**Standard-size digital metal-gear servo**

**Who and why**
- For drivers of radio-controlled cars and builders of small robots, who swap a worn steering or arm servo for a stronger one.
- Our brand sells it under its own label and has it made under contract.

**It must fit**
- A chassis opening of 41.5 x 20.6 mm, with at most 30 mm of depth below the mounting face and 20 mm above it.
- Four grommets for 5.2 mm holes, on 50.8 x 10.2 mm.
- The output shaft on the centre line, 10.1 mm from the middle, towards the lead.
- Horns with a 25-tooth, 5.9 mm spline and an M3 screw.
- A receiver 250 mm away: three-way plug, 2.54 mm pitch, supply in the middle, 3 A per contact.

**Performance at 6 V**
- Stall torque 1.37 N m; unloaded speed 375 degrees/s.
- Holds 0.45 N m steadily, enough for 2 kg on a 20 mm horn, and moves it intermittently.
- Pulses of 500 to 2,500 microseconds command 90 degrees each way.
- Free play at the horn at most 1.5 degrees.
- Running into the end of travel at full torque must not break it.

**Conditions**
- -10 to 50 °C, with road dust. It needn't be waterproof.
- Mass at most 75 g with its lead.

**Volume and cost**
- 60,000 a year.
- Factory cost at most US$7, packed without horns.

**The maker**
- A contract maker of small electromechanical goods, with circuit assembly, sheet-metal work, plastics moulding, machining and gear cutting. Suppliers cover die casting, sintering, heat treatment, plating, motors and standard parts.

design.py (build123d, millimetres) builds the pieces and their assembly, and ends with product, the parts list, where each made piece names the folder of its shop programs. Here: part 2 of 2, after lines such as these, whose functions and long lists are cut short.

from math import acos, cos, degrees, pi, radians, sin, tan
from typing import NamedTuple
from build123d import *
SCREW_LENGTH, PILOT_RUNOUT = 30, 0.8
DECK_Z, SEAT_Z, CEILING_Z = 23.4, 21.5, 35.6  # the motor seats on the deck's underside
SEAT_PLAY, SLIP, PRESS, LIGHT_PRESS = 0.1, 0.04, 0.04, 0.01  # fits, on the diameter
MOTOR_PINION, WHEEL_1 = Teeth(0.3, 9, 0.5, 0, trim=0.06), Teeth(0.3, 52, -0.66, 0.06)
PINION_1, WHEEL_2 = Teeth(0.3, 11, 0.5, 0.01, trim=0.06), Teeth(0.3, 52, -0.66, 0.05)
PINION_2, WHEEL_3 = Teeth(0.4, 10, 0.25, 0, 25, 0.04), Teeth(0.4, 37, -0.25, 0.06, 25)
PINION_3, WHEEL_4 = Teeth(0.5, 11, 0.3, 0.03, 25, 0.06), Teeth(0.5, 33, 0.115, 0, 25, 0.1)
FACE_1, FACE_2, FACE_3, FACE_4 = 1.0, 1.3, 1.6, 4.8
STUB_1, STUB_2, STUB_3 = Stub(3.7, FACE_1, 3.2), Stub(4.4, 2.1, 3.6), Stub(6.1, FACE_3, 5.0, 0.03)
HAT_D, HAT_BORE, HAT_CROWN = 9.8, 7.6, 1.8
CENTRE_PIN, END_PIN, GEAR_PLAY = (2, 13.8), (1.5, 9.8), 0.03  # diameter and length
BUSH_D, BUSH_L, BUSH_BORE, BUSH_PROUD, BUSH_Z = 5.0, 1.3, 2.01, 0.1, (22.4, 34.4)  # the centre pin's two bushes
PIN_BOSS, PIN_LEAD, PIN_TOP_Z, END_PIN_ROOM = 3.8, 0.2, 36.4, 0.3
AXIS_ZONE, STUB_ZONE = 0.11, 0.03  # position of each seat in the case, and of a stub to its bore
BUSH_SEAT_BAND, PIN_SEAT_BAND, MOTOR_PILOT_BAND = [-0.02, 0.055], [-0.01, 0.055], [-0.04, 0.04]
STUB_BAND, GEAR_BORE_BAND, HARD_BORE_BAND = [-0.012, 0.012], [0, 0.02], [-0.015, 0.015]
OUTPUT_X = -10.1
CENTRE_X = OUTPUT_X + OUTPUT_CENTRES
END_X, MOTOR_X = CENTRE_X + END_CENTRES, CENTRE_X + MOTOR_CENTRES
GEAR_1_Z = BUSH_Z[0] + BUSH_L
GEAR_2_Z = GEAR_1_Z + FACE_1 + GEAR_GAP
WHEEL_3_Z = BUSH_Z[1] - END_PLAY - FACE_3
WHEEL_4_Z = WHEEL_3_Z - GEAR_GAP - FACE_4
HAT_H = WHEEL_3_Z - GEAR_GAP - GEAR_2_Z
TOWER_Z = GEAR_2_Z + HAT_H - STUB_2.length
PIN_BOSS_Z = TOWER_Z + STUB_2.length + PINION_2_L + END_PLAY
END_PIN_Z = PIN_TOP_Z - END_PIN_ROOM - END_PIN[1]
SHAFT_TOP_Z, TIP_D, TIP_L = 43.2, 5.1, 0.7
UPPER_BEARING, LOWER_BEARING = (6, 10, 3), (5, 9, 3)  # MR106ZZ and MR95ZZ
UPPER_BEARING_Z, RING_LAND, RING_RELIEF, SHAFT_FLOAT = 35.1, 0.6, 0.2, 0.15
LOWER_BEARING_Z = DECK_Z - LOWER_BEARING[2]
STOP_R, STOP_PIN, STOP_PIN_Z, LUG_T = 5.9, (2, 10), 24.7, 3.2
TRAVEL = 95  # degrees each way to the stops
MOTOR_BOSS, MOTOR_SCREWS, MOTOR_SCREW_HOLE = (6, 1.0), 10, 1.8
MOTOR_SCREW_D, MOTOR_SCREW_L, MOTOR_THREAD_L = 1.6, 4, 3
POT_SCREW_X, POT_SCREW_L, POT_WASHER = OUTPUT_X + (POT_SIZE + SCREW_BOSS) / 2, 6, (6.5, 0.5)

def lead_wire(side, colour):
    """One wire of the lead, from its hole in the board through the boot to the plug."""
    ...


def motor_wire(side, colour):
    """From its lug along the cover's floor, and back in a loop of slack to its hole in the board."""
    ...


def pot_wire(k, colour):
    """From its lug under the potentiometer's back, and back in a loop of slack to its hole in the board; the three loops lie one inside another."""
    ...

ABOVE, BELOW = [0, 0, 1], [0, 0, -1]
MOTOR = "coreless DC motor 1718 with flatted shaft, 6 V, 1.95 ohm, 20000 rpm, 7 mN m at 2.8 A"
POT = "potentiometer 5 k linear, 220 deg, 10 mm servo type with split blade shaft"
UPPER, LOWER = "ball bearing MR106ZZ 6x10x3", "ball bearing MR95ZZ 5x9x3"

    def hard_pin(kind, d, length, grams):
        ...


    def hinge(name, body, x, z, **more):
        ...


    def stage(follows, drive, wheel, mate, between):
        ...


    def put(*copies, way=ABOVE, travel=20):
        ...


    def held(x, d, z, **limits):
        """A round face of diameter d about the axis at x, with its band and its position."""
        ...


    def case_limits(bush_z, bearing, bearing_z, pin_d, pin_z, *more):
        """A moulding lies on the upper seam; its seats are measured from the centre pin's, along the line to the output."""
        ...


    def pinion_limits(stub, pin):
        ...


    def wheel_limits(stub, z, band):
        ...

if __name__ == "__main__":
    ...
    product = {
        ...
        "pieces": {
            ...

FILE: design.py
            "Motor pinion": {"folder": "motor_pinion", "material": "brass C360", "finish": "brass"},
            "Pin bush": {"folder": "pin_bush", "material": "brass C360", "finish": "brass"},
            "Control board": {"folder": "control_board", "material": "FR4", "finish": "green"},
            "Motor": {"bought": MOTOR, "material": "steel", "finish": "zinc steel", "grams": 16.5,
                      "threads": [{"male": False, "d": MOTOR_SCREW_D, "pitch": 0.35, "from": [0, y, 0], "to": [0, y, -MOTOR_THREAD_L]} for y in (-MOTOR_SCREWS / 2, MOTOR_SCREWS / 2)]},
            "Motor rotor": {"bought": MOTOR, "material": "copper", "finish": "copper", "grams": 2.3},
            "Potentiometer": {"bought": POT, "material": "PBT-GF30", "finish": "#1f7a55 plastic", "grams": 0.9},
            "Potentiometer shaft": {"bought": POT, "material": "acetal (POM)", "finish": "white plastic", "grams": 0.2},
            "Upper bearing inner": {"bought": UPPER, "material": "bearing steel 100Cr6", "finish": "steel", "grams": 0.2},
            "Upper bearing outer": {"bought": UPPER, "material": "bearing steel 100Cr6", "finish": "steel", "grams": 0.5},
            "Lower bearing inner": {"bought": LOWER, "material": "bearing steel 100Cr6", "finish": "steel", "grams": 0.15},
            "Lower bearing outer": {"bought": LOWER, "material": "bearing steel 100Cr6", "finish": "steel", "grams": 0.45},
            "Centre pin": hard_pin("needle roller DIN 5402", *CENTRE_PIN, 0.34),
            "End pin": hard_pin("needle roller DIN 5402", *END_PIN, 0.14),
            "Stop pin": hard_pin("dowel pin ISO 8734", *STOP_PIN, 0.25),
            "Case screw": {"bought": f"TAPPING 2x{SCREW_LENGTH}", "finish": "blackened steel"},
            "Motor screw, thread lock": {"bought": f"ISO7045 M{MOTOR_SCREW_D}x{MOTOR_SCREW_L}"},
            "Potentiometer screw": {"bought": f"washer-head screw for plastics PWA 2x{POT_SCREW_L}", "material": "steel", "finish": "zinc steel", "grams": 0.3,
                                    "threads": [{"male": True, "d": 2, "pitch": -0.6, "from": [0, 0, 0], "to": [0, 0, -POT_SCREW_L]}]},
            "Plug": {"bought": "JR servo plug, 6 V DC supply and signal, 3 contacts at 2.54 mm, 3 A", "material": "PBT-GF30", "finish": "black plastic", "grams": 0.6},
        },
        "bodies": {
            "case": ["Middle case-1"],
            "output": ["Output gear-1", "Stop pin-1", "Upper bearing inner-1", "Lower bearing inner-1", "Potentiometer shaft-1"],
            "third gear": ["Third wheel-1", "Third pinion-1"],
            "second gear": ["Second wheel-1", "Second pinion-1"],
            "first gear": ["First wheel-1", "First pinion-1"],
            "rotor": ["Motor rotor-1", "Motor pinion-1"],
        },
        "joins": [
            ["Label-1", "Top case-1", "glue"],
            ["Motor pinion-1", "Motor rotor-1", "glue"],
            # The bearings' inner rings are push fits; the shaft's two shoulders take the thrust
            ["Lower bearing inner-1", "Output gear-1", "press"],
            ["Upper bearing inner-1", "Output gear-1", "press"],
            # The rest are tight in their sizes; the wheels are keyed by teeth, and the bushes are shut in by the gears between them.
            ["Lower bearing outer-1", "Middle case-1", "press"],
            ["Upper bearing outer-1", "Top case-1", "press"],
            ["Pin bush-1", "Middle case-1", "press"],
            ["Pin bush-2", "Top case-1", "press"],
            ["End pin-1", "Middle case-1", "press"],
            ["Stop pin-1", "Output gear-1", "press"],
            ["First pinion-1", "First wheel-1", "press"],
            ["Second pinion-1", "Second wheel-1", "press"],
            ["Third pinion-1", "Third wheel-1", "press"],
        ],
        # The wheels are tight on their stubs at all limits. Bushes and end pin are shut in, so their seats may range from tight to a close slip.
        "tolerances": {
            "Middle case": case_limits(BUSH_Z[0], LOWER_BEARING, LOWER_BEARING_Z, END_PIN[0] - LIGHT_PRESS, (END_PIN_Z + TOWER_Z) / 2,
                                       held(MOTOR_X, MOTOR_BOSS[0] + SLIP, SEAT_Z + MOTOR_BOSS[1] / 2, size=MOTOR_PILOT_BAND, position=AXIS_ZONE)),
            "Top case": case_limits(BUSH_Z[1], UPPER_BEARING, UPPER_BEARING_Z, END_PIN[0], (PIN_BOSS_Z + PIN_TOP_Z) / 2),
            "First pinion": pinion_limits(STUB_1, CENTRE_PIN),
            "Second pinion": pinion_limits(STUB_2, END_PIN),
            "Third pinion": pinion_limits(STUB_3, CENTRE_PIN),
            "First wheel": wheel_limits(STUB_1, FACE_1 / 2, "H8"),
            "Second wheel": wheel_limits(STUB_2, HAT_H - HAT_CROWN / 2, "H8"),
            "Third wheel": wheel_limits(STUB_3, FACE_3 / 2, HARD_BORE_BAND),
        },
        "joints": [
            # The range is that between the stops; pulses of 500 to 2500 microseconds ask for 90 degrees each way.
            hinge("output", "output", OUTPUT_X, WHEEL_4_Z, range=[-TRAVEL, TRAVEL]),
            hinge("third gear", "third gear", CENTRE_X, WHEEL_3_Z),
            hinge("second gear", "second gear", END_X, GEAR_2_Z + HAT_H),
            hinge("first gear", "first gear", CENTRE_X, GEAR_1_Z + FACE_1),
            hinge("rotor", "rotor", MOTOR_X, SEAT_Z),
        ],
        "stops": [{"joint": "output", "at": end, "between": ["Stop pin-1", "Top case-1"]} for end in (-TRAVEL, TRAVEL)],
        "couples": [
            stage("third gear", "output", WHEEL_4, PINION_3, ["Third pinion-1", "Output gear-1"]),
            stage("second gear", "third gear", WHEEL_3, PINION_2, ["Second pinion-1", "Third wheel-1"]),
            stage("first gear", "second gear", WHEEL_2, PINION_1, ["First pinion-1", "Second wheel-1"]),
            stage("rotor", "first gear", WHEEL_1, MOTOR_PINION, ["Motor pinion-1", "First wheel-1"]),
        ],
        # The winding has 1.95 ohm, and bridge and lead 0.2: 2.8 A and 7 mN m stalled at 6 V, x 303 x 0.65 gives 1.38 N m.
        # 20000 rpm / 303 is 396 deg/s, which leaves 5% for gear drag.
        # Holding the rated torque takes 0.55 A at most, 0.8 W in the hot winding, which then stays under 95 C in air of 50 C.
        # Moving against it takes 1.05 A, and is for intermittent duty: the controller holds the current to 0.7 A r.m.s. over a minute, and a stall to 2 s.
        "drives": [{"joint": "output", "by": ["Motor-1", "Motor rotor-1"], "rated": 0.45, "peak": 1.37, "speed": 375, "brake": False}],
        "tools": [{"on": "Output gear-1", "at": [OUTPUT_X, 0, SHAFT_TOP_Z], "payload_kg": 2}],
        # Supply: 6 V (7.4 V at most) from the receiver by the red and brown wires; 0.2 A running, 2.8 A stalled. Cutting it stops the servo.
        # Logic: 3.3 V, 10 mA, from the board's regulator. The orange wire brings the pulses to the controller.
        # The position loop and the overload cut-back are the controller's firmware, which is loaded by the board's UPDI pad and is not part of this design
        # Motor: the board's bridge of four 10 A FETs, by two 24 AWG wires. The controller reads its shunt and holds the current under 2.9 A.
        # Potentiometer: 3.3 V, wiper and ground, by three 30 AWG wires; the controller's converter reads the wiper.
        # The five inner wires are about 30 long, so that the board lies beside the open case while they are soldered.
        "cables": [
            *[lead_wire(side, colour) for side, colour in ((-1, "#e07818"), (0, "#b81c22"), (1, "#5a241c"))],
            *[motor_wire(side, colour) for side, colour in ((-1, "red"), (1, "black"))],
            *[pot_wire(k, colour) for k, colour in enumerate(("red", "yellow", "black"))],
        ],
        "order": [
            {"group": "first gear", "steps": [{"put": ["First wheel-1"]}, put("First pinion-1")]},
            {"group": "second gear", "steps": [{"put": ["Second wheel-1"]}, put("Second pinion-1")]},
            {"group": "third gear", "steps": [{"put": ["Third wheel-1"]}, put("Third pinion-1", way=BELOW)]},
            {"group": "output gear", "steps": [{"put": ["Output gear-1"]}, put("Stop pin-1")]},
            {"group": "motor", "steps": [{"put": ["Motor-1", "Motor rotor-1"]}, put("Motor pinion-1")]},
            {"group": "top", "steps": [{"put": ["Top case-1"]}, put("Upper bearing outer-1", "Upper bearing inner-1", way=BELOW), put("Pin bush-2", way=BELOW)]},
            {"put": ["Middle case-1"]},
            put("Lower bearing outer-1", "Lower bearing inner-1"),
            put("Pin bush-1", "End pin-1"),
            put("@motor", way=BELOW, travel=30),
            put("Motor screw, thread lock-1", "Motor screw, thread lock-2"),
            put("Centre pin-1"),
            put("@first gear"),
            put("@second gear"),
            put("@output gear"),
            put("@third gear"),
            put("@top"),
            # The potentiometer arrives with its three wires on. Output and wiper both stand at mid travel; it centres itself on the output before it is clamped.
            put("Potentiometer-1", "Potentiometer shaft-1", way=BELOW, travel=30),
            put("Potentiometer screw-1", way=BELOW),
            # Board, boot and plug arrive already on the lead. The inner wires are soldered beside the case, and fold into their loops as the board goes in.
            put("Control board-1", way=BELOW),
            put("Boot-1", way=BELOW),
            put("Bottom cover-1", way=BELOW),
            put(*[f"Case screw-{k}" for k in range(1, 5)], way=BELOW, travel=35),
            put("Label-1"),
            put("Plug-1"),
        ],
        "show": [
            {"move": {"output": 45}, "seconds": 1},
            {"move": {"output": -45}, "seconds": 1.2},
            {"move": {"output": 90}, "seconds": 1.4},
            {"move": {"output": -90}, "seconds": 1.6},
            {"move": {"output": 0}, "seconds": 1},
        ],
        "spec": {"size": [None, None, SHAFT_TOP_Z], "grams": 65, "mates": [["Output gear-1", "M3"]], "volts": 6, "watts": 17,
                 "celsius": [-10, 50], "rpm": 20000, "loads": [{"joint": "output", "newton_metres": 1.37}]},
    }
